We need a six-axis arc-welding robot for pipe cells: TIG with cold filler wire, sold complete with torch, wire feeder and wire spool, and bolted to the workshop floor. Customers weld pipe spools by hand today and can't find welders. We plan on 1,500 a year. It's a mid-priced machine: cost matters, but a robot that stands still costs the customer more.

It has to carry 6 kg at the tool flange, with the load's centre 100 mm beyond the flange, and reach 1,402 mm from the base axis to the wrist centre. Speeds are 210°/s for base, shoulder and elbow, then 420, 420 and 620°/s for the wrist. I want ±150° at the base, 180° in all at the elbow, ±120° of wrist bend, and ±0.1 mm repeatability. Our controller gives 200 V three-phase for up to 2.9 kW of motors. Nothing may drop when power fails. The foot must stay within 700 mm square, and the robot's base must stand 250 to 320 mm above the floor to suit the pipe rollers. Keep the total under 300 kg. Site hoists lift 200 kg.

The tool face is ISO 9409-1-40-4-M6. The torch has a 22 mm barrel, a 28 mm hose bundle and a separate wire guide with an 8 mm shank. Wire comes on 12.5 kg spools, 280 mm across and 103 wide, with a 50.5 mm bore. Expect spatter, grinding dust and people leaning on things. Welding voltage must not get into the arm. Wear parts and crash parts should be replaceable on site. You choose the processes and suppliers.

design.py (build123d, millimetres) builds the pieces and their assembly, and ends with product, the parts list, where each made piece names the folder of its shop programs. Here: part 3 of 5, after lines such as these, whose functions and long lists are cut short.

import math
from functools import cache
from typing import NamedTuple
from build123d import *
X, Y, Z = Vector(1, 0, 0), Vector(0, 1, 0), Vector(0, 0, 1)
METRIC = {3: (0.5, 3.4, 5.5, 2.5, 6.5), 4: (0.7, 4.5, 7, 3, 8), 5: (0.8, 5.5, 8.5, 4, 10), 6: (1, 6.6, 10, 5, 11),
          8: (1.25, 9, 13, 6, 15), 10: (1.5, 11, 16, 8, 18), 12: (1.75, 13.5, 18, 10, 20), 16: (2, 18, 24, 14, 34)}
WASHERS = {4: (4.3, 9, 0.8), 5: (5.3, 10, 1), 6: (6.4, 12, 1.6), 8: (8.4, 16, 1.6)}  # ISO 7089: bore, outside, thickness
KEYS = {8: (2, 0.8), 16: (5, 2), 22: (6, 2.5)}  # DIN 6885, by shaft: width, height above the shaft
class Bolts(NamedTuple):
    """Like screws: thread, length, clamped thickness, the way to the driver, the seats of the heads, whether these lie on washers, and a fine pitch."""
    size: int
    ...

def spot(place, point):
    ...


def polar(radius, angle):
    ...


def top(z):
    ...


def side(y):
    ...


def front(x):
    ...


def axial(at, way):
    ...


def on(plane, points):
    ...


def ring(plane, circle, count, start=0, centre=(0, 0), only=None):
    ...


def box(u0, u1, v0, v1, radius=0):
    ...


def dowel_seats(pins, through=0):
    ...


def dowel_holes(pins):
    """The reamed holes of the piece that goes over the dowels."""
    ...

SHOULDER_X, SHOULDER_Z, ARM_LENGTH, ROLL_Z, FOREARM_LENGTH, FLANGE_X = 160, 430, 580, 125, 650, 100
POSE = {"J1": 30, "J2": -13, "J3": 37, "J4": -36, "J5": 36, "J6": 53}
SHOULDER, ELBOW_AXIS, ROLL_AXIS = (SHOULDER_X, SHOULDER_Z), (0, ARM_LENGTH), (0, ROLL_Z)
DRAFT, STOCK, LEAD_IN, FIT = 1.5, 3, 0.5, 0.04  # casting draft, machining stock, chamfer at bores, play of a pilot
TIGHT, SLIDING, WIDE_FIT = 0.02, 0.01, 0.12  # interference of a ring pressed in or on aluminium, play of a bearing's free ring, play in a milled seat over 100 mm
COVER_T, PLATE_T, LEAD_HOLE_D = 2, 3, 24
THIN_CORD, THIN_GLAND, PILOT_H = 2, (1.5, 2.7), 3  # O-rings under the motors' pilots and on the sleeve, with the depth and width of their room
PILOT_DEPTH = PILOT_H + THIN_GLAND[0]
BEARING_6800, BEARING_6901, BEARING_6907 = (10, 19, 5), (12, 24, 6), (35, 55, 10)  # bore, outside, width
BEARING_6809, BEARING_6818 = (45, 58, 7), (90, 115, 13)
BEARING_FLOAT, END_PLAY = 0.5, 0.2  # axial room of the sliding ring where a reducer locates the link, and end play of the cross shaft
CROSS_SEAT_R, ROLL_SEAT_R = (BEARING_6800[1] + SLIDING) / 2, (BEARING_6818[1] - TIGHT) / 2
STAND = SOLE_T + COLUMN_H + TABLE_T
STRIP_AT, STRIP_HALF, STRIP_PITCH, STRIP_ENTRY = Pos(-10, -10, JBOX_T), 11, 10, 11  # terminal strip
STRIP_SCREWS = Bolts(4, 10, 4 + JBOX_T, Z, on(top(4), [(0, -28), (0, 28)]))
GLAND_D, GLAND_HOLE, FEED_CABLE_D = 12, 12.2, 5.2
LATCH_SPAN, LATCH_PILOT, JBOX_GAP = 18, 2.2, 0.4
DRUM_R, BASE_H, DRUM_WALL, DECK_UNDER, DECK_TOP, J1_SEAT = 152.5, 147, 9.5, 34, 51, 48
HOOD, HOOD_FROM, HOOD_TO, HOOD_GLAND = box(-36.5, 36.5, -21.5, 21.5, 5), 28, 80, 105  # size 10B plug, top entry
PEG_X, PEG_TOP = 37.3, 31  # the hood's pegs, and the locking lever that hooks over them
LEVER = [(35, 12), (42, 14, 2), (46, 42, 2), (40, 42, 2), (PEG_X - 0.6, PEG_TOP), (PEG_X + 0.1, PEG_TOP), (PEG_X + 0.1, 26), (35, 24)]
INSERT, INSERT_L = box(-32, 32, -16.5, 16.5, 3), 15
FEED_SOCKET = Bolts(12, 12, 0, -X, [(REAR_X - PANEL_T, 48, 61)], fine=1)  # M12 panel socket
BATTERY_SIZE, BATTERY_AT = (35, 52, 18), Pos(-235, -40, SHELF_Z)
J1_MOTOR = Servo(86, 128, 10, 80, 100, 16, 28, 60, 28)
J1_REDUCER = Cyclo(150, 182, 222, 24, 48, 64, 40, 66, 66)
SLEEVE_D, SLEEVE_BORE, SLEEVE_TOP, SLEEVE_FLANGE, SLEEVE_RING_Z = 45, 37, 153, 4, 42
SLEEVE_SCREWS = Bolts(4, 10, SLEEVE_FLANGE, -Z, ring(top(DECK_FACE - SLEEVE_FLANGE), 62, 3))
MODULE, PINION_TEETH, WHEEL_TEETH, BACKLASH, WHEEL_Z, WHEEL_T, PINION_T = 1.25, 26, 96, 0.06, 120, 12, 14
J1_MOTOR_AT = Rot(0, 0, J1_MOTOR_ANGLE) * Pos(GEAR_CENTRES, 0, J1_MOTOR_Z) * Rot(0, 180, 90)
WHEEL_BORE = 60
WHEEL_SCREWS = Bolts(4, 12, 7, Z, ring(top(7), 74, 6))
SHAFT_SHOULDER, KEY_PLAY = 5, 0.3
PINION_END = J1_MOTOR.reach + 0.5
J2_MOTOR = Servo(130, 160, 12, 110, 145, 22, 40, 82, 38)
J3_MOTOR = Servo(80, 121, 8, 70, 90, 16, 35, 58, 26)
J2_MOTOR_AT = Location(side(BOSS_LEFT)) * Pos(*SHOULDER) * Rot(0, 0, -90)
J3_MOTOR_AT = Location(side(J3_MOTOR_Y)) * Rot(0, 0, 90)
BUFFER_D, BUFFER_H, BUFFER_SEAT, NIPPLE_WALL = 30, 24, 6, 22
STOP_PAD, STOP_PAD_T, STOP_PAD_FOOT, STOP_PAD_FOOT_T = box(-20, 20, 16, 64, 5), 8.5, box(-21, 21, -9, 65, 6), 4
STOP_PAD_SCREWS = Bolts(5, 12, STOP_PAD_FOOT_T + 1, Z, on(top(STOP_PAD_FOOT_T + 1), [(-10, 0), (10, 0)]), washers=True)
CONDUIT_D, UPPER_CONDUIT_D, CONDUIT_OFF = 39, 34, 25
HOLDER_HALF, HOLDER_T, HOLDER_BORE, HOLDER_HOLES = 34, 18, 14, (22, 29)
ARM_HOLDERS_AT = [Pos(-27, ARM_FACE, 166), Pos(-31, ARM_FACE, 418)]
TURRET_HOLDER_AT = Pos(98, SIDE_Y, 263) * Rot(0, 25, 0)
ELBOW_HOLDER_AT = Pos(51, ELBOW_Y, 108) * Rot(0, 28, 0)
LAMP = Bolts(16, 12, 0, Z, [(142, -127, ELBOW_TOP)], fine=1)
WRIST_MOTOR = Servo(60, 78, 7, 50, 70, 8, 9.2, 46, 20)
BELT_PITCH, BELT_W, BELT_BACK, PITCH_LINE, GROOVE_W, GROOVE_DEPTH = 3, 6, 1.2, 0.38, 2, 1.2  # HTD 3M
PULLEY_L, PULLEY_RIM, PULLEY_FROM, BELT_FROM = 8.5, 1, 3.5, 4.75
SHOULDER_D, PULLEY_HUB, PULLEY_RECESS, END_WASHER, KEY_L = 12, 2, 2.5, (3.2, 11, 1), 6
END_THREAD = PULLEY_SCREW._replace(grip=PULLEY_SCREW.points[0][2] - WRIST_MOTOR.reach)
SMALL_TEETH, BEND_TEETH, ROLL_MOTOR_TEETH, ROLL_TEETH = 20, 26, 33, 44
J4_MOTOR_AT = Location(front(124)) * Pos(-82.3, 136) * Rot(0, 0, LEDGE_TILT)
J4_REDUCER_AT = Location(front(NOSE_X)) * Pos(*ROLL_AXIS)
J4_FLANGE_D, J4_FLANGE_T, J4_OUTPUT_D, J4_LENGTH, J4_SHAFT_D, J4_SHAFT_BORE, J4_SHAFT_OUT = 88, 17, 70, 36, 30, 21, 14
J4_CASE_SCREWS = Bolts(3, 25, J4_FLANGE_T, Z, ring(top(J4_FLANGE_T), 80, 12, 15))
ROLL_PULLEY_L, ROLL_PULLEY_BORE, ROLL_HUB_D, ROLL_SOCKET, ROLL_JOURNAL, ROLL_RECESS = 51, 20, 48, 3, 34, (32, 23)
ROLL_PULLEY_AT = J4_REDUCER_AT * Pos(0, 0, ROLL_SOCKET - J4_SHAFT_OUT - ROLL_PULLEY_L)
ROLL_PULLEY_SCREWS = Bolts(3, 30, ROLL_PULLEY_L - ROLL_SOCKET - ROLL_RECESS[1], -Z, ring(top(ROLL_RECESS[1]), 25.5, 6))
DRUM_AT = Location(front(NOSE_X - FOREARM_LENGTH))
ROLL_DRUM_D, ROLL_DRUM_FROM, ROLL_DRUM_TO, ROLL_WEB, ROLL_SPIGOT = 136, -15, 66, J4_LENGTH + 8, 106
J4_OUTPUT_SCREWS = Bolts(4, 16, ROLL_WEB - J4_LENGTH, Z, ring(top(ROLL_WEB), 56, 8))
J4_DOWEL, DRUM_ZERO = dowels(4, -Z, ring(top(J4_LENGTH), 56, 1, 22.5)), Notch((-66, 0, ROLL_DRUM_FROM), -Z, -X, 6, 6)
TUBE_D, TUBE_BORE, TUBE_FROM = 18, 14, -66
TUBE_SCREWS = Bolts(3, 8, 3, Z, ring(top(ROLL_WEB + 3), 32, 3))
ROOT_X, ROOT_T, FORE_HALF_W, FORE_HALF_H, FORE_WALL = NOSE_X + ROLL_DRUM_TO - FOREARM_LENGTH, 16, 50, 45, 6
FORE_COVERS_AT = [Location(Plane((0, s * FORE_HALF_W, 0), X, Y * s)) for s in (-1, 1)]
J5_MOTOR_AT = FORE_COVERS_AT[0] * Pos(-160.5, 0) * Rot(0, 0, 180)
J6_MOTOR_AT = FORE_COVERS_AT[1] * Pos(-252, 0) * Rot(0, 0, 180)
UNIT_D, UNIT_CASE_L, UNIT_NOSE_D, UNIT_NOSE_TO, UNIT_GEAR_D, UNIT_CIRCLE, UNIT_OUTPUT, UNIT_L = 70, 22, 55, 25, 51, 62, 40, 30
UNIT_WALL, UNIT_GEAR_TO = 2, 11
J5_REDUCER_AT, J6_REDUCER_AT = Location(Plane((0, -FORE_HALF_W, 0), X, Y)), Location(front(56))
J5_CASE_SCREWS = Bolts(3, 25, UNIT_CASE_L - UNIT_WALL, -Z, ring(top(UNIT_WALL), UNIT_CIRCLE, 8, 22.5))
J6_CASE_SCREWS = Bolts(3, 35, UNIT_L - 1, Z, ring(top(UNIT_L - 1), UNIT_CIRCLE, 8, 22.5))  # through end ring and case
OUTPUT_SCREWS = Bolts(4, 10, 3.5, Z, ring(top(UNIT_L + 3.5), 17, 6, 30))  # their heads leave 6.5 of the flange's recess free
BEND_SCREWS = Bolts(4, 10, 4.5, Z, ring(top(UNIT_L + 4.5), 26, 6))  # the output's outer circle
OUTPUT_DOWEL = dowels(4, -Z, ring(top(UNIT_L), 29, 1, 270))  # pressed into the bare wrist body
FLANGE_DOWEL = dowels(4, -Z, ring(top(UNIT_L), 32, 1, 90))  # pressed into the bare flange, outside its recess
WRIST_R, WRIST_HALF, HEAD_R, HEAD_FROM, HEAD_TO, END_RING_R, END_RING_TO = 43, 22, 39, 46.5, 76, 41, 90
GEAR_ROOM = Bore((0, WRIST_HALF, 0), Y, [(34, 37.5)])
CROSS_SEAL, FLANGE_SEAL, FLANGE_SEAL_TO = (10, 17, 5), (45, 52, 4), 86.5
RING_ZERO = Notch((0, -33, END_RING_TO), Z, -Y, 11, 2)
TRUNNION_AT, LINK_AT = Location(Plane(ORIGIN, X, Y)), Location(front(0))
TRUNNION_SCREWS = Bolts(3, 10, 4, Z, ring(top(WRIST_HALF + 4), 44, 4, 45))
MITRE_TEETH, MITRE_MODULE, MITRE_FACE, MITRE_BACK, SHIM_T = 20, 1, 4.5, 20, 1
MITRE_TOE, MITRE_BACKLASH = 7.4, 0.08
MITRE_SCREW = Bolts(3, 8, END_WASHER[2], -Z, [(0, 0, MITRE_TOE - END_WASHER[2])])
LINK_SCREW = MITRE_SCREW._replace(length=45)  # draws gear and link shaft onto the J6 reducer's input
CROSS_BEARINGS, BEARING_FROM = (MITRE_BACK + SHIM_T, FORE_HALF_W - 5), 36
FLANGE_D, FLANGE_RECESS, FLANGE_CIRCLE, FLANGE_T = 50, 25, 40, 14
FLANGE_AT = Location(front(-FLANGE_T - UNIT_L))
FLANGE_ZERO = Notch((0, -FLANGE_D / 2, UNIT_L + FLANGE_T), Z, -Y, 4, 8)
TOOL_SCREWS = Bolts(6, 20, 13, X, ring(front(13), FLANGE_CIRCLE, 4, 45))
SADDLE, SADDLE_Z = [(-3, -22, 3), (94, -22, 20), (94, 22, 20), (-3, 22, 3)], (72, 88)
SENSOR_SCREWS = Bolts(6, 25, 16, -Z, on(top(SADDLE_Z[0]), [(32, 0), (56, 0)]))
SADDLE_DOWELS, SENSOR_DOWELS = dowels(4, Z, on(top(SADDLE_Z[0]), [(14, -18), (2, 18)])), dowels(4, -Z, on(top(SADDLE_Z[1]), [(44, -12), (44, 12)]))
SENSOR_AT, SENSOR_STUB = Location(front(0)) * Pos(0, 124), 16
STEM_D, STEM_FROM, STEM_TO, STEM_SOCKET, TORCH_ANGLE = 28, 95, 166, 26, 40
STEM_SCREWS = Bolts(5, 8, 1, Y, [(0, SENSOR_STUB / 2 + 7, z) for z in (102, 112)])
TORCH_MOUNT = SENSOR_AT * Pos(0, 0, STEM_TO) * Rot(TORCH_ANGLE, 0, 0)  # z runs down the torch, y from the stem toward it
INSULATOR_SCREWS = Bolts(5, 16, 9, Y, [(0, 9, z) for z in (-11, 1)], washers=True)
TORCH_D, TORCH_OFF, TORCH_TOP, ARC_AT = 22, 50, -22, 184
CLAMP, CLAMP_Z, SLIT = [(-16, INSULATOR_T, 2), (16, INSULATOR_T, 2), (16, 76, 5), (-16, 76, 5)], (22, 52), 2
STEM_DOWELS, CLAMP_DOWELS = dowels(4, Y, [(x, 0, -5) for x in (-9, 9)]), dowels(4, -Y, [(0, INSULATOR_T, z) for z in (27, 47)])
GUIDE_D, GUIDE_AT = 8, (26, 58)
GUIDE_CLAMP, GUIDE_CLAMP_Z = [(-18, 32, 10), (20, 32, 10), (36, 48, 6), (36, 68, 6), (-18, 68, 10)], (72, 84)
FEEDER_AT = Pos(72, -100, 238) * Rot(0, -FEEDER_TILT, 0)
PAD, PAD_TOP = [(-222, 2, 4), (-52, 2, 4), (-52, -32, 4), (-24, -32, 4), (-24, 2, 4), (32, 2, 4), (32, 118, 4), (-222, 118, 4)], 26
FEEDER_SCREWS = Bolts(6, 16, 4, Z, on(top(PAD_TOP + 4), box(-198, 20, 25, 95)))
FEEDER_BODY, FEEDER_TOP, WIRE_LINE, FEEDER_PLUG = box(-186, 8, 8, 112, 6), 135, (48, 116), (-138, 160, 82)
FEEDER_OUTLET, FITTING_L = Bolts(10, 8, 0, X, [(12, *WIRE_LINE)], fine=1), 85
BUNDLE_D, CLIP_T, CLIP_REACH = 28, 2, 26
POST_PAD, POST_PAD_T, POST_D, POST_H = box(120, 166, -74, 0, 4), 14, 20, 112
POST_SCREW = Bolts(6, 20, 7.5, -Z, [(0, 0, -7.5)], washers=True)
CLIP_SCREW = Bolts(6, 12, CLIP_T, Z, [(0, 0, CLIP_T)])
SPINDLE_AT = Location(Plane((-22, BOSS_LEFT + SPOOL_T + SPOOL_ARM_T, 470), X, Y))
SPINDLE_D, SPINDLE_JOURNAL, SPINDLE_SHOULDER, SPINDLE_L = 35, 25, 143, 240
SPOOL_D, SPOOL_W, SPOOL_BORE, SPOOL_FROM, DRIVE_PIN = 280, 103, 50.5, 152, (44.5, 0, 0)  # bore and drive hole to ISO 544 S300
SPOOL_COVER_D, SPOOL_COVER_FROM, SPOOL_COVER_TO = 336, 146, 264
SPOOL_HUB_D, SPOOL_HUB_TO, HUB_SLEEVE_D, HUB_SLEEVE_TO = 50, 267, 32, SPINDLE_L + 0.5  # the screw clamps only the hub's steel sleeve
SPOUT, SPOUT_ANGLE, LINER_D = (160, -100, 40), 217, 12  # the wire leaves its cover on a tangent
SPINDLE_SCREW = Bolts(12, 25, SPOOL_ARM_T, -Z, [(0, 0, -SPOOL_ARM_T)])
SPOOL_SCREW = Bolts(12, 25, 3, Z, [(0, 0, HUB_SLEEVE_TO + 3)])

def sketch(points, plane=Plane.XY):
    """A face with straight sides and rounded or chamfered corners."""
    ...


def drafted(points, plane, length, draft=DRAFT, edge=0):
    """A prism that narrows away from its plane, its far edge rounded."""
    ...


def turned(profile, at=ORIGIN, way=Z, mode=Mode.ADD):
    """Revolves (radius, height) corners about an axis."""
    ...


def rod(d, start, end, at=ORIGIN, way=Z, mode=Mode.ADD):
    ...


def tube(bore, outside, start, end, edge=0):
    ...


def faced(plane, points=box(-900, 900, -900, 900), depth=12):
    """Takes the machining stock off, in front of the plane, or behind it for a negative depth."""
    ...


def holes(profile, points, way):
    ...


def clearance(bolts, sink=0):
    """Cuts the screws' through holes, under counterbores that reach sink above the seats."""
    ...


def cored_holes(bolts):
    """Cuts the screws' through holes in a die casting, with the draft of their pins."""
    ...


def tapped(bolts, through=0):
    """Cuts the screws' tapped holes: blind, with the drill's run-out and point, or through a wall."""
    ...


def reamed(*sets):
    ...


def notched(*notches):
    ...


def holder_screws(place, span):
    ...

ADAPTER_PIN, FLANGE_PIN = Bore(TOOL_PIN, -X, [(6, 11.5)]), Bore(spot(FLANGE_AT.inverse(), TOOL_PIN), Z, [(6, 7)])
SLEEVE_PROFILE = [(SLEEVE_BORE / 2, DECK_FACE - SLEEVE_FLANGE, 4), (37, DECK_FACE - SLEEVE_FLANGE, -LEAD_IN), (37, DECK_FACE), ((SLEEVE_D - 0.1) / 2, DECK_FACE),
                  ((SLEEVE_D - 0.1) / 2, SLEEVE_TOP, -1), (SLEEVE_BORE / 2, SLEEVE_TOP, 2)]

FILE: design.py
SLEEVE_GROOVE = (SLEEVE_D - 2 * THIN_GLAND[0], SLEEVE_RING_Z - THIN_GLAND[1] / 2, SLEEVE_RING_Z + THIN_GLAND[1] / 2)


def make_cable_sleeve():
    with BuildPart() as sleeve:
        turned(SLEEVE_PROFILE)
        turned(tube(SLEEVE_GROOVE[0], SLEEVE_D, *SLEEVE_GROOVE[1:]), mode=Mode.SUBTRACT)
        clearance(SLEEVE_SCREWS)
    return sleeve.part


TUBE_PROFILE = [(TUBE_BORE / 2, TUBE_FROM, -LEAD_IN), ((TUBE_D - FIT) / 2, TUBE_FROM, -LEAD_IN), ((TUBE_D - FIT) / 2, ROLL_WEB), (20, ROLL_WEB),
                (20, ROLL_WEB + 3, -LEAD_IN), (TUBE_BORE / 2, ROLL_WEB + 3, 2)]


def make_cable_tube():
    with BuildPart() as guard:
        turned(TUBE_PROFILE)
        clearance(TUBE_SCREWS)
    return guard.part


def half_tooth(radius, pitch_radius, module, backlash=BACKLASH):
    """Half the angle that a 20 degree involute tooth spans at a radius, in radians."""
    base, involute = pitch_radius * math.cos(math.radians(20)), lambda a: math.tan(a) - a
    return (math.pi * module / 2 - backlash) / (2 * pitch_radius) + involute(math.radians(20)) - involute(math.acos(min(1, base / radius)))


def spur_teeth(teeth, z):
    pitch = MODULE * teeth / 2
    root, tip = pitch - 1.25 * MODULE, pitch + MODULE
    start = max(root + 0.1, pitch * math.cos(math.radians(20)))
    flank = [(r, math.degrees(half_tooth(r, pitch, MODULE))) for r in (root, start, (start + tip) / 2, tip)]
    edges = []
    for k in range(teeth):
        rise, fall, following = ([polar(r, 360 * n / teeth + s * a) for r, a in flank] for n, s in ((k, -1), (k, 1), (k + 1, -1)))
        edges += [Edge.make_line(*rise[:2]), Edge.make_three_point_arc(*rise[1:]), Edge.make_line(rise[3], fall[3]),
                  Edge.make_three_point_arc(*fall[:0:-1]), Edge.make_line(fall[1], fall[0]), Edge.make_line(fall[0], following[0])]
    return Face(Wire(edges)).moved(Pos(0, 0, z))


WHEEL_R, PINION_R = MODULE * (WHEEL_TEETH + 2) / 2, MODULE * (PINION_TEETH + 2) / 2
WHEEL_PROFILE = [(WHEEL_BORE / 2, 0, -LEAD_IN), (WHEEL_R, 0), (WHEEL_R, WHEEL_T), (WHEEL_BORE / 2, WHEEL_T, -LEAD_IN)]
PINION_PROFILE = [(J1_MOTOR.shaft / 2, SHAFT_SHOULDER, -LEAD_IN), (14, SHAFT_SHOULDER, -LEAD_IN), (14, PINION_END - PINION_T), (PINION_R, PINION_END - PINION_T),
                  (PINION_R, PINION_END), (J1_MOTOR.shaft / 2, PINION_END, -LEAD_IN)]


def key(shaft, play=0):
    """The section of a DIN 6885 key, or with play of its way in the hub."""
    wide, proud = KEYS[shaft]
    return box(0, shaft / 2 + proud + play, -wide / 2, wide / 2)


def make_key():
    """The round-ended key of an 8 mm shaft."""
    wide, proud = KEYS[WRIST_MOTOR.shaft]
    with BuildPart() as feather:
        extrude(sketch(box(-wide / 2, wide / 2, -KEY_L / 2, KEY_L / 2, wide / 2), front(WRIST_MOTOR.shaft / 2 + proud)), -wide)
    return feather.part


def make_centre_gear():
    with BuildPart() as wheel:
        extrude(spur_teeth(WHEEL_TEETH, 0), WHEEL_T, Z)
        turned(tube(WHEEL_BORE, 4 * WHEEL_R, 0, WHEEL_T, LEAD_IN), mode=Mode.INTERSECT)
        clearance(WHEEL_SCREWS, sink=WHEEL_T)
    return wheel.part


def make_pinion():
    with BuildPart() as pinion:
        extrude(spur_teeth(PINION_TEETH, PINION_END - PINION_T), PINION_T, Z)
        turned([(0, SHAFT_SHOULDER), *PINION_PROFILE[1:3], (0, PINION_END - PINION_T)])
        turned(tube(J1_MOTOR.shaft, 4 * PINION_R, SHAFT_SHOULDER, PINION_END, LEAD_IN), mode=Mode.INTERSECT)
        extrude(sketch(key(J1_MOTOR.shaft, KEY_PLAY)), PINION_END, mode=Mode.SUBTRACT)
    return pinion.part


def pulley_radius(teeth):
    return teeth * BELT_PITCH / (2 * math.pi) - PITCH_LINE


def pulley_profile(teeth, driven=False):
    """A motor's pulley has its flange toward the shaft's shoulder; a driven one has a hub there, and its flange outward."""
    r, bore, hub = pulley_radius(teeth), WRIST_MOTOR.shaft / 2, SHOULDER_D / 2
    rim = [(r + 2, 0), (r + 2, PULLEY_RIM), (r, PULLEY_RIM), (r, PULLEY_L), (hub, PULLEY_L)]
    if driven:
        return [(bore, PULLEY_RECESS), (hub, PULLEY_RECESS), (hub, 0), *rim, (hub, PULLEY_L + PULLEY_HUB), (bore, PULLEY_L + PULLEY_HUB, -0.3)]
    return [(bore, 0, -0.3), *rim, (hub, PULLEY_L - PULLEY_RECESS), (bore, PULLEY_L - PULLEY_RECESS)]


def grooves(teeth, z):
    """Cuts the HTD 3M grooves."""
    r, half = pulley_radius(teeth), GROOVE_W / 2
    groove = sketch([(r - GROOVE_DEPTH, -half, half), (r + 0.5, -half), (r + 0.5, half), (r - GROOVE_DEPTH, half, half)], top(z))
    extrude([groove.rotate(Axis.Z, 360 * (k + 0.5) / teeth) for k in range(teeth)], PULLEY_L - PULLEY_RIM, Z, mode=Mode.SUBTRACT)


def pulley(teeth, driven=False):
    with BuildPart() as wheel:
        turned(pulley_profile(teeth, driven))
        grooves(teeth, PULLEY_RIM)
        extrude(sketch(key(WRIST_MOTOR.shaft, KEY_PLAY)), PULLEY_L + PULLEY_HUB, mode=Mode.SUBTRACT)
    return wheel.part


def make_small_pulley():
    return pulley(SMALL_TEETH)


def make_bend_pulley():
    return pulley(BEND_TEETH, driven=True)


def make_twist_pulley():
    return pulley(SMALL_TEETH, driven=True)


def make_roll_motor_pulley():
    return pulley(ROLL_MOTOR_TEETH)


ROLL_JOURNAL_R = (BEARING_6809[0] + TIGHT) / 2
ROLL_PULLEY_PROFILE = [(ROLL_RECESS[0] / 2, 0, -LEAD_IN), (pulley_radius(ROLL_TEETH), 0), (pulley_radius(ROLL_TEETH), PULLEY_L - PULLEY_RIM), (ROLL_HUB_D / 2, PULLEY_L - PULLEY_RIM),
                       (ROLL_HUB_D / 2, ROLL_JOURNAL), (ROLL_JOURNAL_R, ROLL_JOURNAL), (ROLL_JOURNAL_R, ROLL_PULLEY_L, -LEAD_IN), (J4_SHAFT_D / 2, ROLL_PULLEY_L, -LEAD_IN),
                       (J4_SHAFT_D / 2, ROLL_PULLEY_L - ROLL_SOCKET), (ROLL_PULLEY_BORE / 2, ROLL_PULLEY_L - ROLL_SOCKET),
                       (ROLL_PULLEY_BORE / 2, ROLL_RECESS[1]), (ROLL_RECESS[0] / 2, ROLL_RECESS[1])]


def make_roll_pulley():
    with BuildPart() as wheel:
        turned(ROLL_PULLEY_PROFILE)
        grooves(ROLL_TEETH, 0)
        clearance(ROLL_PULLEY_SCREWS)
    return wheel.part


JOURNAL_FROM, JOURNAL_TO = BEARING_FROM - BEARING_FLOAT, BEARING_FROM + BEARING_6907[2] + BEARING_FLOAT
CLIP_GROOVE = (33, JOURNAL_TO, JOURNAL_TO + 1.6)  # DIN 471 for a 35 mm shaft
JOURNAL_R = (BEARING_6907[0] - SLIDING) / 2
OUTER_SEAT_FROM = CROSS_BEARINGS[1] - END_PLAY  # the inner cross bearing takes the mitre gear's thrust
# An O-ring on the spigot and a lip seal behind the outer bearing keep the mitre gears' grease from the belt
SPIGOT_D, SPIGOT_FROM, TRUNNION_RING_Z, CROSS_SEAL_FROM = GEAR_ROOM.steps[0][0], WRIST_HALF - 8, WRIST_HALF - 4.5, 38
TRUNNION_GROOVE = (SPIGOT_D - 2 * THIN_GLAND[0], TRUNNION_RING_Z - THIN_GLAND[1] / 2, TRUNNION_RING_Z + THIN_GLAND[1] / 2)

TRUNNION_PROFILE = [(CROSS_SEAT_R, SPIGOT_FROM, -LEAD_IN), ((SPIGOT_D - FIT) / 2, SPIGOT_FROM, -LEAD_IN), ((SPIGOT_D - FIT) / 2, WRIST_HALF), (25.5, WRIST_HALF), (25.5, WRIST_HALF + 4),
                    (19, WRIST_HALF + 4), (19, JOURNAL_FROM), (JOURNAL_R, JOURNAL_FROM), (JOURNAL_R, FORE_HALF_W, -LEAD_IN), (CROSS_SEAT_R, FORE_HALF_W, -LEAD_IN),
                    (CROSS_SEAT_R, OUTER_SEAT_FROM), (CROSS_SEAL[1] / 2, OUTER_SEAT_FROM, -0.3), (CROSS_SEAL[1] / 2, CROSS_SEAL_FROM), (7.5, CROSS_SEAL_FROM),
                    (7.5, CROSS_BEARINGS[0] + 7), (8, CROSS_BEARINGS[0] + 7), (8, CROSS_BEARINGS[0] + 5), (CROSS_SEAT_R, CROSS_BEARINGS[0] + 5)]


def make_trunnion():
    with BuildPart() as trunnion:
        turned(TRUNNION_PROFILE)
        turned(tube(CLIP_GROOVE[0], 40, *CLIP_GROOVE[1:]), mode=Mode.SUBTRACT)
        turned(tube(TRUNNION_GROOVE[0], SPIGOT_D, *TRUNNION_GROOVE[1:]), mode=Mode.SUBTRACT)
        clearance(TRUNNION_SCREWS)
    return trunnion.part


GEAR_SEAT, HUB_SEAT = (8, MITRE_BACK + SHIM_T), (PULLEY_FROM - PULLEY_HUB, WRIST_MOTOR.reach)
PULLEY_SEAT = tuple(FORE_HALF_W + z for z in HUB_SEAT)
GEAR_KEY, PULLEY_KEY = Pos(0, 0, 14.5), Pos(0, 0, sum(PULLEY_SEAT) / 2)
SEAT_R = (WRIST_MOTOR.shaft - FIT / 2) / 2
CROSS_SHAFT_PROFILE = [(0, GEAR_SEAT[0]), (SEAT_R, GEAR_SEAT[0], -LEAD_IN), (SEAT_R, GEAR_SEAT[1]), (5, GEAR_SEAT[1], -0.3), (5, FORE_HALF_W), (6.25, FORE_HALF_W),
                       (6.25, PULLEY_SEAT[0]), (SEAT_R, PULLEY_SEAT[0]), (SEAT_R, PULLEY_SEAT[1], -LEAD_IN), (0, PULLEY_SEAT[1])]
CROSS_THREADS = [MITRE_SCREW._replace(grip=GEAR_SEAT[0] - MITRE_SCREW.points[0][2]), END_THREAD.moved(Pos(0, 0, FORE_HALF_W))]
LINK_END, LINK_SOCKET, LINK_BORE = J6_REDUCER_AT.position.X - HUB_SEAT[0], 9, METRIC[LINK_SCREW.size][1]
LINK_SHAFT_PROFILE = [(LINK_BORE / 2, GEAR_SEAT[0]), (SEAT_R, GEAR_SEAT[0], -LEAD_IN), (SEAT_R, GEAR_SEAT[1]), (6, GEAR_SEAT[1], -0.3), (6, GEAR_SEAT[1] + 6), (7.5, GEAR_SEAT[1] + 6),
                      (7.5, LINK_END, -LEAD_IN), (4, LINK_END, -0.3), (4, LINK_END - LINK_SOCKET), (LINK_BORE / 2, LINK_END - LINK_SOCKET)]


def make_cross_shaft():
    with BuildPart() as shaft:
        turned(CROSS_SHAFT_PROFILE)
        add([place * make_key() for place in (GEAR_KEY, PULLEY_KEY)], mode=Mode.SUBTRACT)
        for thread in CROSS_THREADS:
            tapped(thread)
    return shaft.part


def make_link_shaft():
    r = KEYS[WRIST_MOTOR.shaft][0] / 2
    with BuildPart() as shaft:
        turned(LINK_SHAFT_PROFILE)
        add(GEAR_KEY * make_key(), mode=Mode.SUBTRACT)
        faced(front(3), box(-r, r, LINK_END - LINK_SOCKET + 1, LINK_END + 2, r))  # slot for the key of the reducer's input
    return shaft.part


# The end ring is centred on the J6 unit's case and clamps it, standing 0.2 off the wrist body
RING_FROM, RING_SEAT, RING_WEB = HEAD_TO + 0.2, J6_REDUCER_AT.position.X + UNIT_CASE_L, (J6_REDUCER_AT.position.X + UNIT_NOSE_TO + 0.2, FLANGE_SEAL_TO - FLANGE_SEAL[2])
END_RING_PROFILE = [(UNIT_D / 2, RING_FROM, -0.3), (END_RING_R, RING_FROM, -LEAD_IN), (END_RING_R, END_RING_TO, -2), (FLANGE_SEAL[1] / 2, END_RING_TO, -LEAD_IN),
                    (FLANGE_SEAL[1] / 2, RING_WEB[1]), (24, RING_WEB[1]), (24, RING_WEB[0]), (UNIT_NOSE_D / 2 + 0.2, RING_WEB[0]), (UNIT_NOSE_D / 2 + 0.2, RING_SEAT), (UNIT_D / 2, RING_SEAT)]
RING_SCREWS = J6_CASE_SCREWS._replace(grip=J6_CASE_SCREWS.grip - UNIT_CASE_L).moved(J6_REDUCER_AT).within(LINK_AT)


def make_end_ring():
    with BuildPart() as end_ring:
        turned(END_RING_PROFILE)
        clearance(RING_SCREWS, sink=6)
        notched(RING_ZERO)
    return end_ring.part


FLANGE_FACE, FLANGE_SOCKET = UNIT_L + FLANGE_T, 4.5
FLANGE_PROFILE = [(0, UNIT_L), (UNIT_OUTPUT / 2, UNIT_L), (UNIT_OUTPUT / 2, UNIT_L - FLANGE_SOCKET, -LEAD_IN), (FLANGE_SEAL[0] / 2, UNIT_L - FLANGE_SOCKET, -1),
                  (FLANGE_SEAL[0] / 2, UNIT_L + 1), ((FLANGE_D - FIT) / 2, UNIT_L + 1, -0.3), ((FLANGE_D - FIT) / 2, FLANGE_FACE, -LEAD_IN),
                  (FLANGE_RECESS / 2, FLANGE_FACE, -LEAD_IN), (FLANGE_RECESS / 2, UNIT_L + OUTPUT_SCREWS.grip), (0, UNIT_L + OUTPUT_SCREWS.grip)]


def make_tool_flange():
    with BuildPart() as flange:  # ISO 9409-1-40-4-M6
        turned(FLANGE_PROFILE)
        clearance(OUTPUT_SCREWS)
        tapped(TOOL_SCREWS.within(FLANGE_AT))
        reamed([FLANGE_PIN], dowel_seats(FLANGE_DOWEL))
        notched(FLANGE_ZERO)
    return flange.part


STEM_PROFILE = [(SENSOR_STUB / 2, STEM_FROM, -LEAD_IN), (STEM_D / 2, STEM_FROM, -1), (STEM_D / 2, STEM_TO + 12), (0, STEM_TO + 12),
                (0, STEM_FROM + STEM_SOCKET), (SENSOR_STUB / 2, STEM_FROM + STEM_SOCKET)]
STEM_FACE = SENSOR_AT.inverse() * TORCH_MOUNT


def make_torch_stem():
    with BuildPart() as stem:
        turned(STEM_PROFILE)
        faced(Plane(STEM_FACE * Location(side(0))), depth=-30)
        tapped(STEM_SCREWS, through=7)
        tapped(INSULATOR_SCREWS.moved(STEM_FACE))
        reamed(dowel_seats(STEM_DOWELS.moved(STEM_FACE)))
    return stem.part


POST_PROFILE = [(0, 0), (14, 0), (14, 8, -1), (POST_D / 2, 8, 2), (POST_D / 2, POST_H, -LEAD_IN), (0, POST_H)]


def make_cable_post():
    with BuildPart() as post:
        turned(POST_PROFILE)
        tapped(POST_SCREW)
        tapped(CLIP_SCREW.moved(Pos(0, 0, POST_H)))
    return post.part


SPINDLE_PROFILE = [(0, 0), (SPINDLE_D / 2, 0, -LEAD_IN), (SPINDLE_D / 2, SPINDLE_SHOULDER), ((SPINDLE_JOURNAL - 0.1) / 2, SPINDLE_SHOULDER),
                   ((SPINDLE_JOURNAL - 0.1) / 2, SPINDLE_L, -1), (0, SPINDLE_L)]
SPINDLE_THREAD = SPOOL_SCREW._replace(grip=SPOOL_SCREW.grip + HUB_SLEEVE_TO - SPINDLE_L)


def make_spool_spindle():
    with BuildPart() as spindle:
        turned(SPINDLE_PROFILE)
        tapped(SPINDLE_SCREW)
        tapped(SPINDLE_THREAD)
    return spindle.part


# Solid urethane of 95 Shore A, with 12 mm of stroke above its screw
BUFFER_PROFILE = [(3.3, 0), (BUFFER_D / 2, 0), (BUFFER_D / 2 - 1, BUFFER_H, 4), (7.2, BUFFER_H, 1), (6.6, BUFFER_SEAT), (3.5, BUFFER_SEAT)]


def make_buffer():
    with BuildPart() as buffer:
        turned(BUFFER_PROFILE)
    return buffer.part


def make_stop_pad():
    with BuildPart() as pad:
        add(drafted(STOP_PAD_FOOT, top(0), STOP_PAD_FOOT_T, 3))
        add(drafted(STOP_PAD, top(0), STOP_PAD_T, 3, edge=2))
        cored_holes(STOP_PAD_SCREWS.seats)
    return pad.part


# ================================================================ bought parts
def hexagon(across, z):
    return sketch([polar(across / math.sqrt(3), 60 * k) for k in range(6)], top(z))


@cache
def make_screw(kind, size, length):
    if kind == "ISO7089":
        return make_ring(*WASHERS[size])
    if kind == "end washer":
        return make_ring(*END_WASHER)
    if kind == "ISO2338":
        return Pos(0, 0, -length) * make_dowel(size, length)
    with BuildPart() as screw:
        turned([(0, 0), (size / 2, 0), (size / 2, -length, -min(0.12 * size, 0.6)), (0, -length)])
        if kind == "ISO4762":
            turned([(0, 0), (METRIC[size][2] / 2, 0), (METRIC[size][2] / 2, size, -0.1 * size), (0, size)])
            extrude(hexagon(METRIC[size][3], size), -0.55 * size, mode=Mode.SUBTRACT)
        elif kind == "ISO7380":
            turned([(0, 0), (0.95 * size, 0), (0.95 * size, 0.55 * size, 0.45 * size), (0, 0.55 * size)])
            extrude(hexagon(2 * size / 3, 0.55 * size), -0.35 * size, mode=Mode.SUBTRACT)
        elif kind == "ISO4017":
            extrude(hexagon(1.5 * size, 0), 0.625 * size)
        elif kind == "ISO4026":
            extrude(hexagon(size / 2, 0), -0.4 * min(length, size), mode=Mode.SUBTRACT)
        elif kind == "TAPPING":
            turned([(0, 0), (0.95 * size, 0), (0.95 * size, 0.83 * size, 1), (0, 0.83 * size)])
        elif kind == "grease nipple":
            extrude(hexagon(7, 0), 3)
            turned([(0, 3), (2.2, 3), (2.2, 5), (3.25, 6), (2.2, 8), (0, 8)])
        else:
            extrude(hexagon(8, 0), int(kind.split()[-1]))  # hexagon spacer of that length
    return screw.part


def make_ring(bore, outside, width):
    with BuildPart() as part:
        turned(tube(bore, outside, 0, width))
    return part.part


def raceway(bore, outside, width, gap):
    # The row of balls, drawn as a ridge of the inner ring that runs in the outer ring's groove
    r, middle, half = (bore + 0.32 * (outside - bore)) / 2 + gap, width / 2, width / 5 + gap / 10
    return [(r, 0), (r, middle - half), (r + 0.6, middle - half), (r + 0.6, middle + half), (r, middle + half), (r, width)]


def make_inner_ring(bore, outside, width):
    with BuildPart() as inner:
        turned([(bore / 2, 0), *raceway(bore, outside, width, 0), (bore / 2, width)])
    return inner.part


def make_outer_ring(bore, outside, width):
    with BuildPart() as outer:
        turned([(outside / 2, 0), *raceway(bore, outside, width, 0.2), (outside / 2, width)])
    return outer.part


def make_circlip():
    with BuildPart() as circlip:
        turned(tube(CLIP_GROOVE[0], 40, 0, 1.5))
        extrude(sketch(box(0, 25, -2, 2)), 2, mode=Mode.SUBTRACT)
    return circlip.part


def make_lip_seal(bore, outside, width):
    a, b = bore / 2, outside / 2
    with BuildPart() as seal:
        turned([(a + 0.8, 0), (b, 0), (b, width), (b - 1.2, width), (b - 1.2, 1.2), (a + 1.8, 1.2), (a + 1.8, width - 0.5), (a + 0.8, width - 0.5), (a - 0.1, width - 1.5)])
    return seal.part


def make_o_ring(bore, cord):
    with BuildPart() as o_ring:
        Torus((bore + cord) / 2, cord / 2)
    return o_ring.part


def make_dowel(d, length):
    with BuildPart() as dowel:
        turned([(0, 0), (d / 2, 0, -0.1 * d), (d / 2, length, -0.1 * d), (0, length)])
    return dowel.part


def sockets(motor):
    """The mouths of a motor's power and encoder sockets, which face along its x. Motors in the open have sealed round ones, that for power on the body."""
    middle = motor.cap_length / 2 - motor.length
    if motor in (J2_MOTOR, J3_MOTOR):
        return [(motor.square / 2 + 7, 0, motor.cap_length - motor.length + 16), (motor.cap / 2 + 7, 0, middle)]
    return [(motor.cap / 2 + 7, s * motor.cap / 5, middle) for s in (1, -1)]


def rotor_profile(motor, gap):
    """Shaft, magnet drum, brake disc and encoder disc."""
    r, wide, back = motor.shaft / 2 + 2 + gap / 10, motor.square / 4 + gap, motor.cap_length - motor.length
    steps = [(r, -motor.flange - 3 + gap), (wide, 0.68 * back - gap), (r, 0.82 * back + gap), (1.2 * wide, 0.86 * back - gap), (r, back - 6 + gap), (motor.cap / 3 + gap, back - 8 - gap)]
    starts = [3, *(z for _, z in steps)]
    return [(0, 3), *(p for (radius, z), start in zip(steps, starts) for p in ((radius, start), (radius, z))), (0, starts[-1])]


def make_motor_case(motor):
    half, back = motor.square / 2, motor.cap_length - motor.length
    size = 8 if motor.square > 100 else 6 if motor.square > 60 else 4
    notch = motor.circle / math.sqrt(8) - METRIC[size][4] / 2 - 1
    with BuildPart() as case:
        extrude(sketch(box(-half, half, -half, half, motor.square / 9)), back)
        for a in range(0, 360, 90):
            extrude(sketch(box(notch, 2 * half, notch, 2 * half, size), top(-motor.flange)).rotate(Axis.Z, a), back, mode=Mode.SUBTRACT)
        if motor in (J2_MOTOR, J3_MOTOR):
            turned([(0, back), (motor.cap / 2, back), (motor.cap / 2 - 0.5, -motor.length, 3), (0, -motor.length)])
            for mouth, d in zip(sockets(motor), (20, 14)):
                rod(d, -9, 0, mouth, X)
        else:
            add(drafted(box(-motor.cap / 2, motor.cap / 2, -motor.cap / 2, motor.cap / 2, 6), top(back), -motor.cap_length, 1, edge=2))
            for x, y, z in sockets(motor):
                extrude(sketch(box(y - 8, y + 8, z - 6, z + 6), front(x)), -9)
        turned([(0, 0), ((motor.pilot - FIT) / 2, 0), ((motor.pilot - FIT) / 2, PILOT_H, -LEAD_IN), (0, PILOT_H)])
        turned(rotor_profile(motor, 0.5), mode=Mode.SUBTRACT)
        for p in ring(top(0), motor.circle, 4, 45):
            rod(METRIC[size][1] if size > 4 else size, -motor.flange, 0, p, mode=Mode.SUBTRACT)
    return case.part


def make_motor_rotor(motor):
    with BuildPart() as rotor:
        turned(rotor_profile(motor, 0))
        turned([(0, 3), ((motor.shaft - FIT / 2) / 2, 3), ((motor.shaft - FIT / 2) / 2, motor.reach, -LEAD_IN), (0, motor.reach)])
        if motor.shaft > 8:
            rod(motor.shaft + 4, 3, SHAFT_SHOULDER)
            extrude(sketch(key(motor.shaft), top(8)), motor.reach - 10)
            rod(5, motor.reach - 14, motor.reach, mode=Mode.SUBTRACT)
        else:
            rod(SHOULDER_D, 3, PULLEY_FROM)
            extrude(sketch(key(motor.shaft), top(PULLEY_FROM)), motor.reach - PULLEY_FROM - LEAD_IN)
            tapped(END_THREAD)
    return rotor.part


O_RING_FROM, O_RING_GROOVE, O_RING_CORD = 4, (2, 3.4), 2.5  # groove's depth and width


def make_cyclo_case(unit, bolts, pins, through=False, start=6):
    with BuildPart() as case:
        inside, r = unit.carrier / 2 + 0.1, (unit.body - FIT) / 2
        turned([(inside, start), (r, start, -1), (r, unit.flange_from), (unit.flange / 2, unit.flange_from), (unit.flange / 2, unit.flange_to), (r, unit.flange_to),
                (r, unit.length, -1), (unit.stem / 2 + 0.05, unit.length), (unit.stem / 2 + 0.05, unit.web + 0.1), (inside, unit.web + 0.1)])
        groove = unit.flange_to + O_RING_FROM
        turned(tube(unit.body - 2 * O_RING_GROOVE[0], unit.flange, groove, groove + O_RING_GROOVE[1]), mode=Mode.SUBTRACT)
        holes(box(0, (METRIC[bolts.size][1] if through else bolts.size) / 2, unit.flange_from, unit.flange_to), [(p.X, p.Y, 0) for p in bolts.points], Z)
        reamed(dowel_seats(pins))
    return case.part


def make_cyclo_carrier(unit, bolts, pins, face_rings=()):
    with BuildPart() as carrier:
        turned(tube(unit.bore, unit.carrier - FIT, 0, unit.web, LEAD_IN))
        for face_ring in face_rings:
            turned(tube(face_ring, face_ring + 2 * O_RING_GROOVE[1], 0, O_RING_GROOVE[0]), mode=Mode.SUBTRACT)
        tapped(bolts)
        reamed(dowel_seats(pins))
    return carrier.part


def make_hollow_input():
    face = WHEEL_Z - J1_SEAT
    with BuildPart() as sleeve:
        turned([(24, J1_REDUCER.web + 1), (J1_REDUCER.stem / 2, J1_REDUCER.web + 1), (J1_REDUCER.stem / 2, J1_REDUCER.length + 0.5), (43, J1_REDUCER.length + 0.5), (43, face),
                ((WHEEL_BORE - FIT) / 2, face), ((WHEEL_BORE - FIT) / 2, face + 6, -LEAD_IN), (24, face + 6)])
        tapped(WHEEL_SCREWS.moved(Pos(0, 0, face)), through=7.5)
    return sleeve.part


def make_input_gear(unit, motor, screw):
    end = screw.points[0][2]
    with BuildPart() as gear:
        turned([(motor.shaft / 2, 6, -LEAD_IN), (unit.bore / 2 - 1, 6), (unit.bore / 2 - 1, motor.reach + 6, -2), (unit.stem / 2, motor.reach + 6), (unit.stem / 2, end, -1),
                (2.75, end), (2.75, motor.reach), (motor.shaft / 2, motor.reach)])
        extrude(sketch(key(motor.shaft, KEY_PLAY)), motor.reach, mode=Mode.SUBTRACT)
    return gear.part


def make_roll_reducer_case():
    with BuildPart() as case:
        pilot = (BEARING_6809[1] - FIT) / 2
        turned([(J4_SHAFT_D / 2 + 0.05, -3), (pilot, -3, -LEAD_IN), (pilot, 0), (J4_FLANGE_D / 2, 0), (J4_FLANGE_D / 2, J4_FLANGE_T), (J4_SHAFT_D / 2 + 0.05, J4_FLANGE_T)])
        clearance(J4_CASE_SCREWS)
    return case.part


def make_roll_reducer_output():
    with BuildPart() as output:
        turned(tube(J4_SHAFT_D + 0.1, J4_OUTPUT_D - FIT, J4_FLANGE_T + 0.1, J4_LENGTH, LEAD_IN))
        tapped(J4_OUTPUT_SCREWS)
        reamed(dowel_holes(J4_DOWEL))
    return output.part


def make_roll_reducer_input():
    with BuildPart() as shaft:
        turned(tube(J4_SHAFT_BORE, J4_SHAFT_D - FIT / 2, -J4_SHAFT_OUT, J4_LENGTH - 2, LEAD_IN))
        tapped(ROLL_PULLEY_SCREWS.moved(ROLL_PULLEY_AT).within(J4_REDUCER_AT))
    return shaft.part


def make_wrist_reducer_case():
    with BuildPart() as case:
        r, (shaft, gear, hub) = (UNIT_D - FIT) / 2, (d / 2 + 0.05 for d in (SHOULDER_D, UNIT_GEAR_D, UNIT_OUTPUT))
        turned([(shaft, 0), (r, 0, -0.3), (r, UNIT_CASE_L, -0.3), (UNIT_NOSE_D / 2, UNIT_CASE_L), (UNIT_NOSE_D / 2, UNIT_NOSE_TO, -LEAD_IN), (hub, UNIT_NOSE_TO),
                (hub, UNIT_CASE_L - UNIT_WALL), (gear, UNIT_CASE_L - UNIT_WALL), (gear, UNIT_WALL), (shaft, UNIT_WALL)])
        clearance(J5_CASE_SCREWS, sink=UNIT_WALL)
    return case.part


def make_wrist_reducer_output():
    with BuildPart() as output:
        r, cup, race = (UNIT_OUTPUT - FIT) / 2, UNIT_GEAR_D / 2, UNIT_CASE_L - UNIT_WALL - 0.1
        turned([(0, UNIT_GEAR_TO), (cup - 1, UNIT_GEAR_TO), (cup - 1, UNIT_WALL + 0.5), (cup, UNIT_WALL + 0.5), (cup, race), (r, race), (r, UNIT_L, -LEAD_IN), (0, UNIT_L)])
        tapped(OUTPUT_SCREWS)
        tapped(BEND_SCREWS)
        reamed(dowel_holes(OUTPUT_DOWEL), dowel_holes(FLANGE_DOWEL))
    return output.part


INPUT_THREAD = END_THREAD.moved(Rot(180, 0, 0))


def make_wrist_reducer_input():
    shoulder, end = (-z for z in HUB_SEAT)
    with BuildPart() as shaft:
        turned([(0, end), (SEAT_R, end, -LEAD_IN), (SEAT_R, shoulder), (SHOULDER_D / 2, shoulder), (SHOULDER_D / 2, UNIT_WALL + 0.5),
                (UNIT_GEAR_D / 2 - 1.2, UNIT_WALL + 0.5), (UNIT_GEAR_D / 2 - 1.2, UNIT_GEAR_TO - 3), (0, UNIT_GEAR_TO - 3)])
        add(Pos(0, 0, (shoulder + end) / 2) * make_key())
        tapped(INPUT_THREAD)
    return shaft.part


def make_mitre_gear():
    pitch = MITRE_MODULE * MITRE_TEETH / 2
    cone = pitch * math.sqrt(2)
    inner, root = 1 - MITRE_FACE / cone, 1.25 * MITRE_MODULE / math.sqrt(2)
    flank = [(pitch + h / math.sqrt(2), (cone + h) * half_tooth(cone + h, cone, MITRE_MODULE, MITRE_BACKLASH), pitch - h / math.sqrt(2)) for h in (k * MITRE_MODULE for k in (-1.6, -0.6, 0, 0.5, 1))]
    heel = [Vector(p) for p in flank] + [Vector(x, -y, z) for x, y, z in flank[::-1]]
    with BuildPart() as gear:
        turned([(4, MITRE_TOE), ((pitch - root) * inner, MITRE_TOE), (pitch - root + 0.1, pitch + root + 0.1), (8, 12.5), (8, MITRE_BACK), (4, MITRE_BACK)])
        with PolarLocations(0, MITRE_TEETH):
            add(Solid.make_loft([Wire.make_polygon([p * k for p in heel]) for k in (1, inner)], ruled=True))
        extrude(sketch(key(WRIST_MOTOR.shaft, KEY_PLAY)), MITRE_BACK, mode=Mode.SUBTRACT)
    return gear.part


def make_belt(near_teeth, far_teeth, centres):
    # A toothed belt, drawn smooth, from a motor's pulley along -x
    with BuildPart() as belt:
        for thick, mode in ((BELT_BACK, Mode.ADD), (0, Mode.SUBTRACT)):
            a, b = pulley_radius(near_teeth) + thick, pulley_radius(far_teeth) + thick
            angle = math.degrees(math.acos((b - a) / centres))
            p, q = ([Vector(*polar(r, s * angle)) - X * c for s in (1, -1)] for r, c in ((a, 0), (b, centres)))
            loop = Wire([Edge.make_three_point_arc(p[1], (a, 0), p[0]), Edge.make_line(p[0], q[0]), Edge.make_three_point_arc(q[0], (-centres - b, 0), q[1]), Edge.make_line(q[1], p[1])])
            extrude(Face(loop).moved(Pos(0, 0, BELT_FROM)), BELT_W, Z, mode=mode)
    return belt.part


def make_conduit_holder():
    with BuildPart() as holder:
        half = [(HOLDER_HALF, 0, 0), (HOLDER_HALF, 12, 0), (CONDUIT_OFF, 18, 0), (CONDUIT_OFF, 2 * CONDUIT_OFF, CONDUIT_OFF)]
        extrude(sketch(half + [(-x, y, r) for x, y, r in half[::-1]]), HOLDER_T / 2, both=True)
        rod(HOLDER_BORE, -HOLDER_T, HOLDER_T, (0, CONDUIT_OFF, 0), mode=Mode.SUBTRACT)
        tapped(holder_screws(Pos(), HOLDER_HOLES[1]), through=8)
    return holder.part


def make_grommet(bore):
    seat = LEAD_HOLE_D / 2
    with BuildPart() as grommet:  # its flange lies on the wall, which two ribs grip
        turned([(bore / 2, 1.5, 1), (seat + 2, 1.5, 1), (seat + 2, 0), (seat, 0), (seat + 0.4, -1), (seat, -3.5), (seat + 0.4, -4.5), (seat - 0.3, -7), (bore / 2, -7, 1)])
    return grommet.part


def make_bundle_clip():
    with BuildPart() as clip:
        centre = (0, -CLIP_REACH, BUNDLE_D / 2 + CLIP_T)
        extrude(sketch(box(-8, 8, -CLIP_REACH, 9)), CLIP_T)
        rod(BUNDLE_D + 2 * CLIP_T + 1, -8, 8, centre, X)
        rod(BUNDLE_D + 0.2, -9, 9, centre, X, Mode.SUBTRACT)
        clearance(CLIP_SCREW)
    return clip.part


def make_socket():
    with BuildPart() as socket:
        extrude(sketch(box(-46.5, 46.5, -21.5, 21.5, 4)), 4)
        extrude(sketch(HOOD), HOOD_FROM)
        extrude(sketch(INSERT), -8)
        extrude(sketch(INSERT, top(HOOD_FROM)), -INSERT_L, mode=Mode.SUBTRACT)
        for s in (1, -1):
            extrude(sketch([(s * x, *rest) for x, *rest in LEVER], side(0)), 10, both=True)
        clearance(Bolts(4, 8, 4, Z, on(top(4), box(-41.5, 41.5, -16, 16))))
    return socket.part


def make_base_plug():
    with BuildPart() as plug:
        add(drafted(HOOD, top(HOOD_FROM), HOOD_TO - HOOD_FROM, 2, edge=3))
        extrude(sketch(INSERT, top(HOOD_FROM)), -INSERT_L)
        extrude(sketch(box(-PEG_X, PEG_X, -8, 8), top(HOOD_FROM)), PEG_TOP - HOOD_FROM)
        extrude(hexagon(27, HOOD_TO), 6)
        turned([(0, HOOD_TO), (13, HOOD_TO), (13, HOOD_GLAND, 4), (0, HOOD_GLAND)])
    return plug.part


def make_feeder_socket():
    with BuildPart() as socket:
        extrude(hexagon(16, 0), 5)
        rod(FEED_SOCKET.size, -FEED_SOCKET.length, 15)
    return socket.part


def make_terminal_strip():
    with BuildPart() as strip:
        extrude(sketch(box(-STRIP_HALF, STRIP_HALF, -34, 34, 2)), 4)
        extrude(sketch(box(-STRIP_HALF, STRIP_HALF, -21, 21, 1)), 20)
        with GridLocations(STRIP_HALF, STRIP_PITCH, 2, 4), Locations((0, 0, 20)):
            Cylinder(2.5, 6, mode=Mode.SUBTRACT)  # wells of the clamping screws
        clearance(STRIP_SCREWS)
    return strip.part


def make_gland():
    with BuildPart() as gland:
        extrude(hexagon(15, 0), 5)
        turned([(0, -8), (GLAND_D / 2, -8), (GLAND_D / 2, 6), (7.5, 6), (7.5, 19, 4), (0, 19)])
        rod(FEED_CABLE_D, -8, 19, mode=Mode.SUBTRACT)
    return gland.part


def make_battery():
    with BuildPart() as battery:
        extrude(sketch(box(-BATTERY_SIZE[0] / 2, BATTERY_SIZE[0] / 2, 0, BATTERY_SIZE[2], 6), side(0)), BATTERY_SIZE[1] / 2, both=True)
    return battery.part


def make_latch():
    with BuildPart() as latch:
        extrude(sketch(box(-17, 17, -13, 13, 2)), 2)
        add(drafted(box(-5, 5, -12, 12, 1), top(2), 7, 3))
        for s in (1, -1):
            rod(3.2, 0, 2, (s * LATCH_SPAN / 2, 0, 0), mode=Mode.SUBTRACT)
    return latch.part


def make_air_plug():
    with BuildPart() as plug:
        extrude(hexagon(17, 0), 9)
        rod(10, -9, 0)
        extrude(hexagon(6, 9), -5, mode=Mode.SUBTRACT)
    return plug.part


def make_thin_nut(size, across):
    with BuildPart() as nut:
        extrude(hexagon(across, 0), 5)
        rod(size, 0, 5, mode=Mode.SUBTRACT)
    return nut.part


def make_lamp():
    with BuildPart() as lamp:
        turned([(0, -LAMP.length), (8, -LAMP.length), (8, 0), (21, 0), (21, 4, 2), (14, 4), (12, 24, 10), (0, 24)])
    return lamp.part


def make_wire_feeder():
    with BuildPart() as feeder:
        extrude(sketch(box(-208, 30, 14, 106, 4), top(PAD_TOP)), 4)
        add(drafted(FEEDER_BODY, top(PAD_TOP), FEEDER_TOP - PAD_TOP, 1, edge=4))
        for x in (-160, -18):
            extrude(sketch(box(x - 17, x + 17, PAD_TOP + 12, FEEDER_TOP - 14, 4), side(0)), -22, mode=Mode.SUBTRACT)  # windows on the feed rolls
            rod(28, 14, 24, (x, 0, WIRE_LINE[1] - 14), Y)
        turned([(0, 100), (36, 100), (36, 190, 8), (0, 190)], (-90, 0, 82), Y)  # gear motor
        rod(12, 0, 16, FEEDER_PLUG, X)  # M12 socket
        rod(14, -206, FEEDER_OUTLET.points[0][0], (0, *WIRE_LINE), X)  # inlet and outlet
        tapped(FEEDER_OUTLET)
        clearance(FEEDER_SCREWS)
    return feeder.part


def make_liner_fitting():
    with BuildPart() as fitting:
        rod(FEEDER_OUTLET.size, -FEEDER_OUTLET.length, 0)
        turned([(0, 0), (6, 0), (6, 26), (8, 26, -1), (8, 38, -1), (5.5, 38), (5.5, 64), (6.5, 64), (6.5, FITTING_L, -1), (0, FITTING_L)])  # stem, union nut and ferrule
        rod(2, -FEEDER_OUTLET.length, FITTING_L, mode=Mode.SUBTRACT)
    return fitting.part

def make_spool():
    with BuildPart() as spool:
        r = SPOOL_D / 2
        turned([(SPOOL_BORE / 2, 0), (34, 0), (34, 14), (76, 14), (80, 0), (r, 0, 1), (r, 4), (r - 8, 4), (r - 8, SPOOL_W - 4), (r, SPOOL_W - 4), (r, SPOOL_W, 1),
                (80, SPOOL_W), (76, SPOOL_W - 14), (34, SPOOL_W - 14), (34, SPOOL_W), (SPOOL_BORE / 2, SPOOL_W)])
        rod(10, 0, 28, DRIVE_PIN, mode=Mode.SUBTRACT)
    return spool.part


def make_hub_sleeve():
    with BuildPart() as sleeve:
        turned([(SPINDLE_JOURNAL / 2, SPINDLE_SHOULDER), (34, SPINDLE_SHOULDER), (34, SPOOL_COVER_FROM), (HUB_SLEEVE_D / 2, SPOOL_COVER_FROM),
                (HUB_SLEEVE_D / 2, HUB_SLEEVE_TO), (SPINDLE_JOURNAL / 2, HUB_SLEEVE_TO)])
    return sleeve.part


def make_spool_hub():
    bore, back = HUB_SLEEVE_D / 2 + 0.05, SPOOL_COVER_FROM + COVER_T + 0.2
    with BuildPart() as hub:
        turned([(bore, back), (54, back), (54, SPOOL_FROM), (SPOOL_HUB_D / 2, SPOOL_FROM), (SPOOL_HUB_D / 2, SPOOL_HUB_TO, -1), (20, SPOOL_HUB_TO),
                (20, HUB_SLEEVE_TO - 0.2), (bore, HUB_SLEEVE_TO - 0.2)])
        turned([(0, SPOOL_FROM), (4.75, SPOOL_FROM), (4.75, SPOOL_FROM + 26, -1), (0, SPOOL_FROM + 26)], DRIVE_PIN)
    return hub.part


def make_hand_nut():
    with BuildPart() as nut:
        turned(tube(SPOOL_HUB_D, 62, SPOOL_FROM + SPOOL_W, SPOOL_HUB_TO))
        for p in ring(top(0), 68, 8):
            rod(10, SPOOL_FROM + SPOOL_W + 3, SPOOL_HUB_TO, p, mode=Mode.SUBTRACT)  # finger flutes
    return nut.part


SHELL_R, SHELL_H, LID_LAP, LID_BEAD = SPOOL_COVER_D / 2, (SPOOL_COVER_TO - SPOOL_COVER_FROM) / 2, 8, 0.6


def make_spool_cover():
    with BuildPart() as cover:
        turned([(HUB_SLEEVE_D / 2, 0), (SHELL_R, 0, 14), (SHELL_R, SHELL_H), (HUB_SLEEVE_D / 2, SHELL_H)])
        turned([(SHELL_R, SHELL_H - 2), (SHELL_R - LID_BEAD, SHELL_H - 4), (SHELL_R, SHELL_H - 6)], mode=Mode.SUBTRACT)  # groove for the lid's bead
        rod(LINER_D + 8, -50, 0, SPOUT, X)
        rod(LINER_D, -50, 0, SPOUT, X, Mode.SUBTRACT)
        turned([(0, COVER_T), (SHELL_R - COVER_T, COVER_T, 12), (SHELL_R - COVER_T, SHELL_H), (0, SHELL_H)], mode=Mode.SUBTRACT)
    return cover.part


def make_spool_lid():
    r, t, rim = SHELL_R + 0.1, COVER_T, SHELL_H + LID_LAP
    with BuildPart() as lid:
        turned([(0, -7), (34, -7, 1), (34, 0), (SHELL_R, 0, 14), (SHELL_R, SHELL_H - t), (r + t, SHELL_H - t), (r + t, rim), (r, rim),
                (r, SHELL_H + 6), (r - LID_BEAD, SHELL_H + 4), (r, SHELL_H + 2), (r, SHELL_H), (SHELL_R - t, SHELL_H), (SHELL_R - t, t, 12), (34 - t, t), (34 - t, t - 7), (0, t - 7)])
    return lid.part


def make_shock_sensor():
    foot, stub = SADDLE_Z[1] - SENSOR_AT.position.Z, (SENSOR_STUB - FIT) / 2
    with BuildPart() as sensor:
        extrude(sketch(box(-28, 28, foot, 26, -11), top(22)), 42)
        turned([(0, 14), (18, 14, 3), (18, 60), (25, 60), (25, 73, 1), (23, 73), (24, 82, 3), (19, STEM_FROM, 3), (stub, STEM_FROM), (stub, STEM_FROM + 24, -1), (0, STEM_FROM + 24)])
        extrude(sketch(box(-8, 8, SENSOR_STUB / 2 - 1, 10), top(STEM_FROM + 2)), 30, mode=Mode.SUBTRACT)
        tapped(SENSOR_SCREWS.within(SENSOR_AT))
        reamed(dowel_seats(SENSOR_DOWELS.within(SENSOR_AT)))
    return sensor.part


def make_torch():
    with BuildPart() as torch:
        turned([(0, TORCH_TOP), (14, TORCH_TOP, 2), (14, CLAMP_Z[0]), ((TORCH_D - FIT) / 2, CLAMP_Z[0]), ((TORCH_D - FIT) / 2, 138, -1),
                (5, 138), (5, 148), (1.2, 148), (1.2, ARC_AT - 3), (0, ARC_AT)], (0, TORCH_OFF, 0))
    return torch.part


def make_gas_cup():
    with BuildPart() as cup:
        turned([(5, 138), (13, 138, 1), (13, 162, 6), (8, 172), (8, ARC_AT - 6), (6, ARC_AT - 6), (6, 148), (5, 148)], (0, TORCH_OFF, 0))
    return cup.part


def make_wire_guide():
    at, shank = Vector(*GUIDE_AT), (GUIDE_D - FIT) / 2
    with BuildPart() as guide:
        turned([(0, 4), (7, 4, 1), (7, 30), (9, 30), (9, 62, 1), (6, 62), (6, GUIDE_CLAMP_Z[0]), (shank, GUIDE_CLAMP_Z[0]), (shank, 134, -1), (0, 134)], at)
    return guide.part


def make_wire_nozzle():
    at = Vector(*GUIDE_AT)
    with BuildPart() as nozzle:
        turned([(GUIDE_D / 2, 126), (5.5, 126), (5.5, 139, -2), (0, 139), (0, 134), (GUIDE_D / 2, 134)], at)
        with BuildLine() as neck:  # bent to aim the wire at the pool, 4 mm under the electrode
            FilletPolyline(at + Z * 137, (21, 56.5, 169), (7.5, 52.3, 181.5), radius=15)
        with BuildSketch(axial(at + Z * 137, neck.line % 0)):
            Circle(1.5)
        sweep(path=neck.line)
    return nozzle.part


# ================================================================ the robot in its pose
BASE = Pos(0, 0, STAND) * Rot(0, 0, -90)
TURRET = BASE * Rot(0, 0, POSE["J1"])
ARM = TURRET * Pos(SHOULDER_X, 0, SHOULDER_Z) * Rot(0, POSE["J2"], 0)
ELBOW = ARM * Pos(0, 0, ARM_LENGTH) * Rot(0, POSE["J3"], 0)
FOREARM = ELBOW * Pos(FOREARM_LENGTH, 0, ROLL_Z) * Rot(POSE["J4"], 0, 0)
WRIST = FOREARM * Rot(0, POSE["J5"], 0)
TOOL = WRIST * Pos(FLANGE_X, 0, 0) * Rot(POSE["J6"], 0, 0)

M1, M2, M3, M4, M5, M6 = TURRET * J1_MOTOR_AT, TURRET * J2_MOTOR_AT, ELBOW * J3_MOTOR_AT, ELBOW * J4_MOTOR_AT, FOREARM * J5_MOTOR_AT, FOREARM * J6_MOTOR_AT
PINION = M1 * Rot(0, 0, 180 / PINION_TEETH - 90)
ROLL_UNIT, BEND_UNIT, TWIST_UNIT = ELBOW * J4_REDUCER_AT, FOREARM * J5_REDUCER_AT, WRIST * J6_REDUCER_AT
CROSS, LINK = WRIST * TRUNNION_AT, WRIST * LINK_AT * Rot(0, 0, 180 / MITRE_TEETH)
DRUM, TORCH, FEEDER, SPINDLE = FOREARM * DRUM_AT, TOOL * TORCH_MOUNT, ELBOW * FEEDER_AT, TURRET * SPINDLE_AT
SPOOL_COVER = SPINDLE * Pos(0, 0, SPOOL_COVER_FROM) * Rot(0, 0, SPOUT_ANGLE)
ON_SHAFT, TURNED_OVER = Pos(0, 0, PULLEY_FROM), Pos(0, 0, PULLEY_FROM + PULLEY_L) * Rot(180, 0, 0)
SHAFT_ENDS = {"J4 rotor": M4, "J5 rotor": M5, "J6 rotor": M6, "J6 cross shaft": CROSS * Pos(0, 0, FORE_HALF_W), "J5 input": FOREARM * FORE_COVERS_AT[0]}
UNDER_PILOT = Pos(0, 0, (PILOT_H + PILOT_DEPTH) / 2)
ROLL_REACH = spot(J4_MOTOR_AT.inverse(), (J4_MOTOR_AT.position.X, *ROLL_AXIS))
HOLDERS = [TURRET * TURRET_HOLDER_AT, *(ARM * h for h in ARM_HOLDERS_AT), ELBOW * ELBOW_HOLDER_AT]
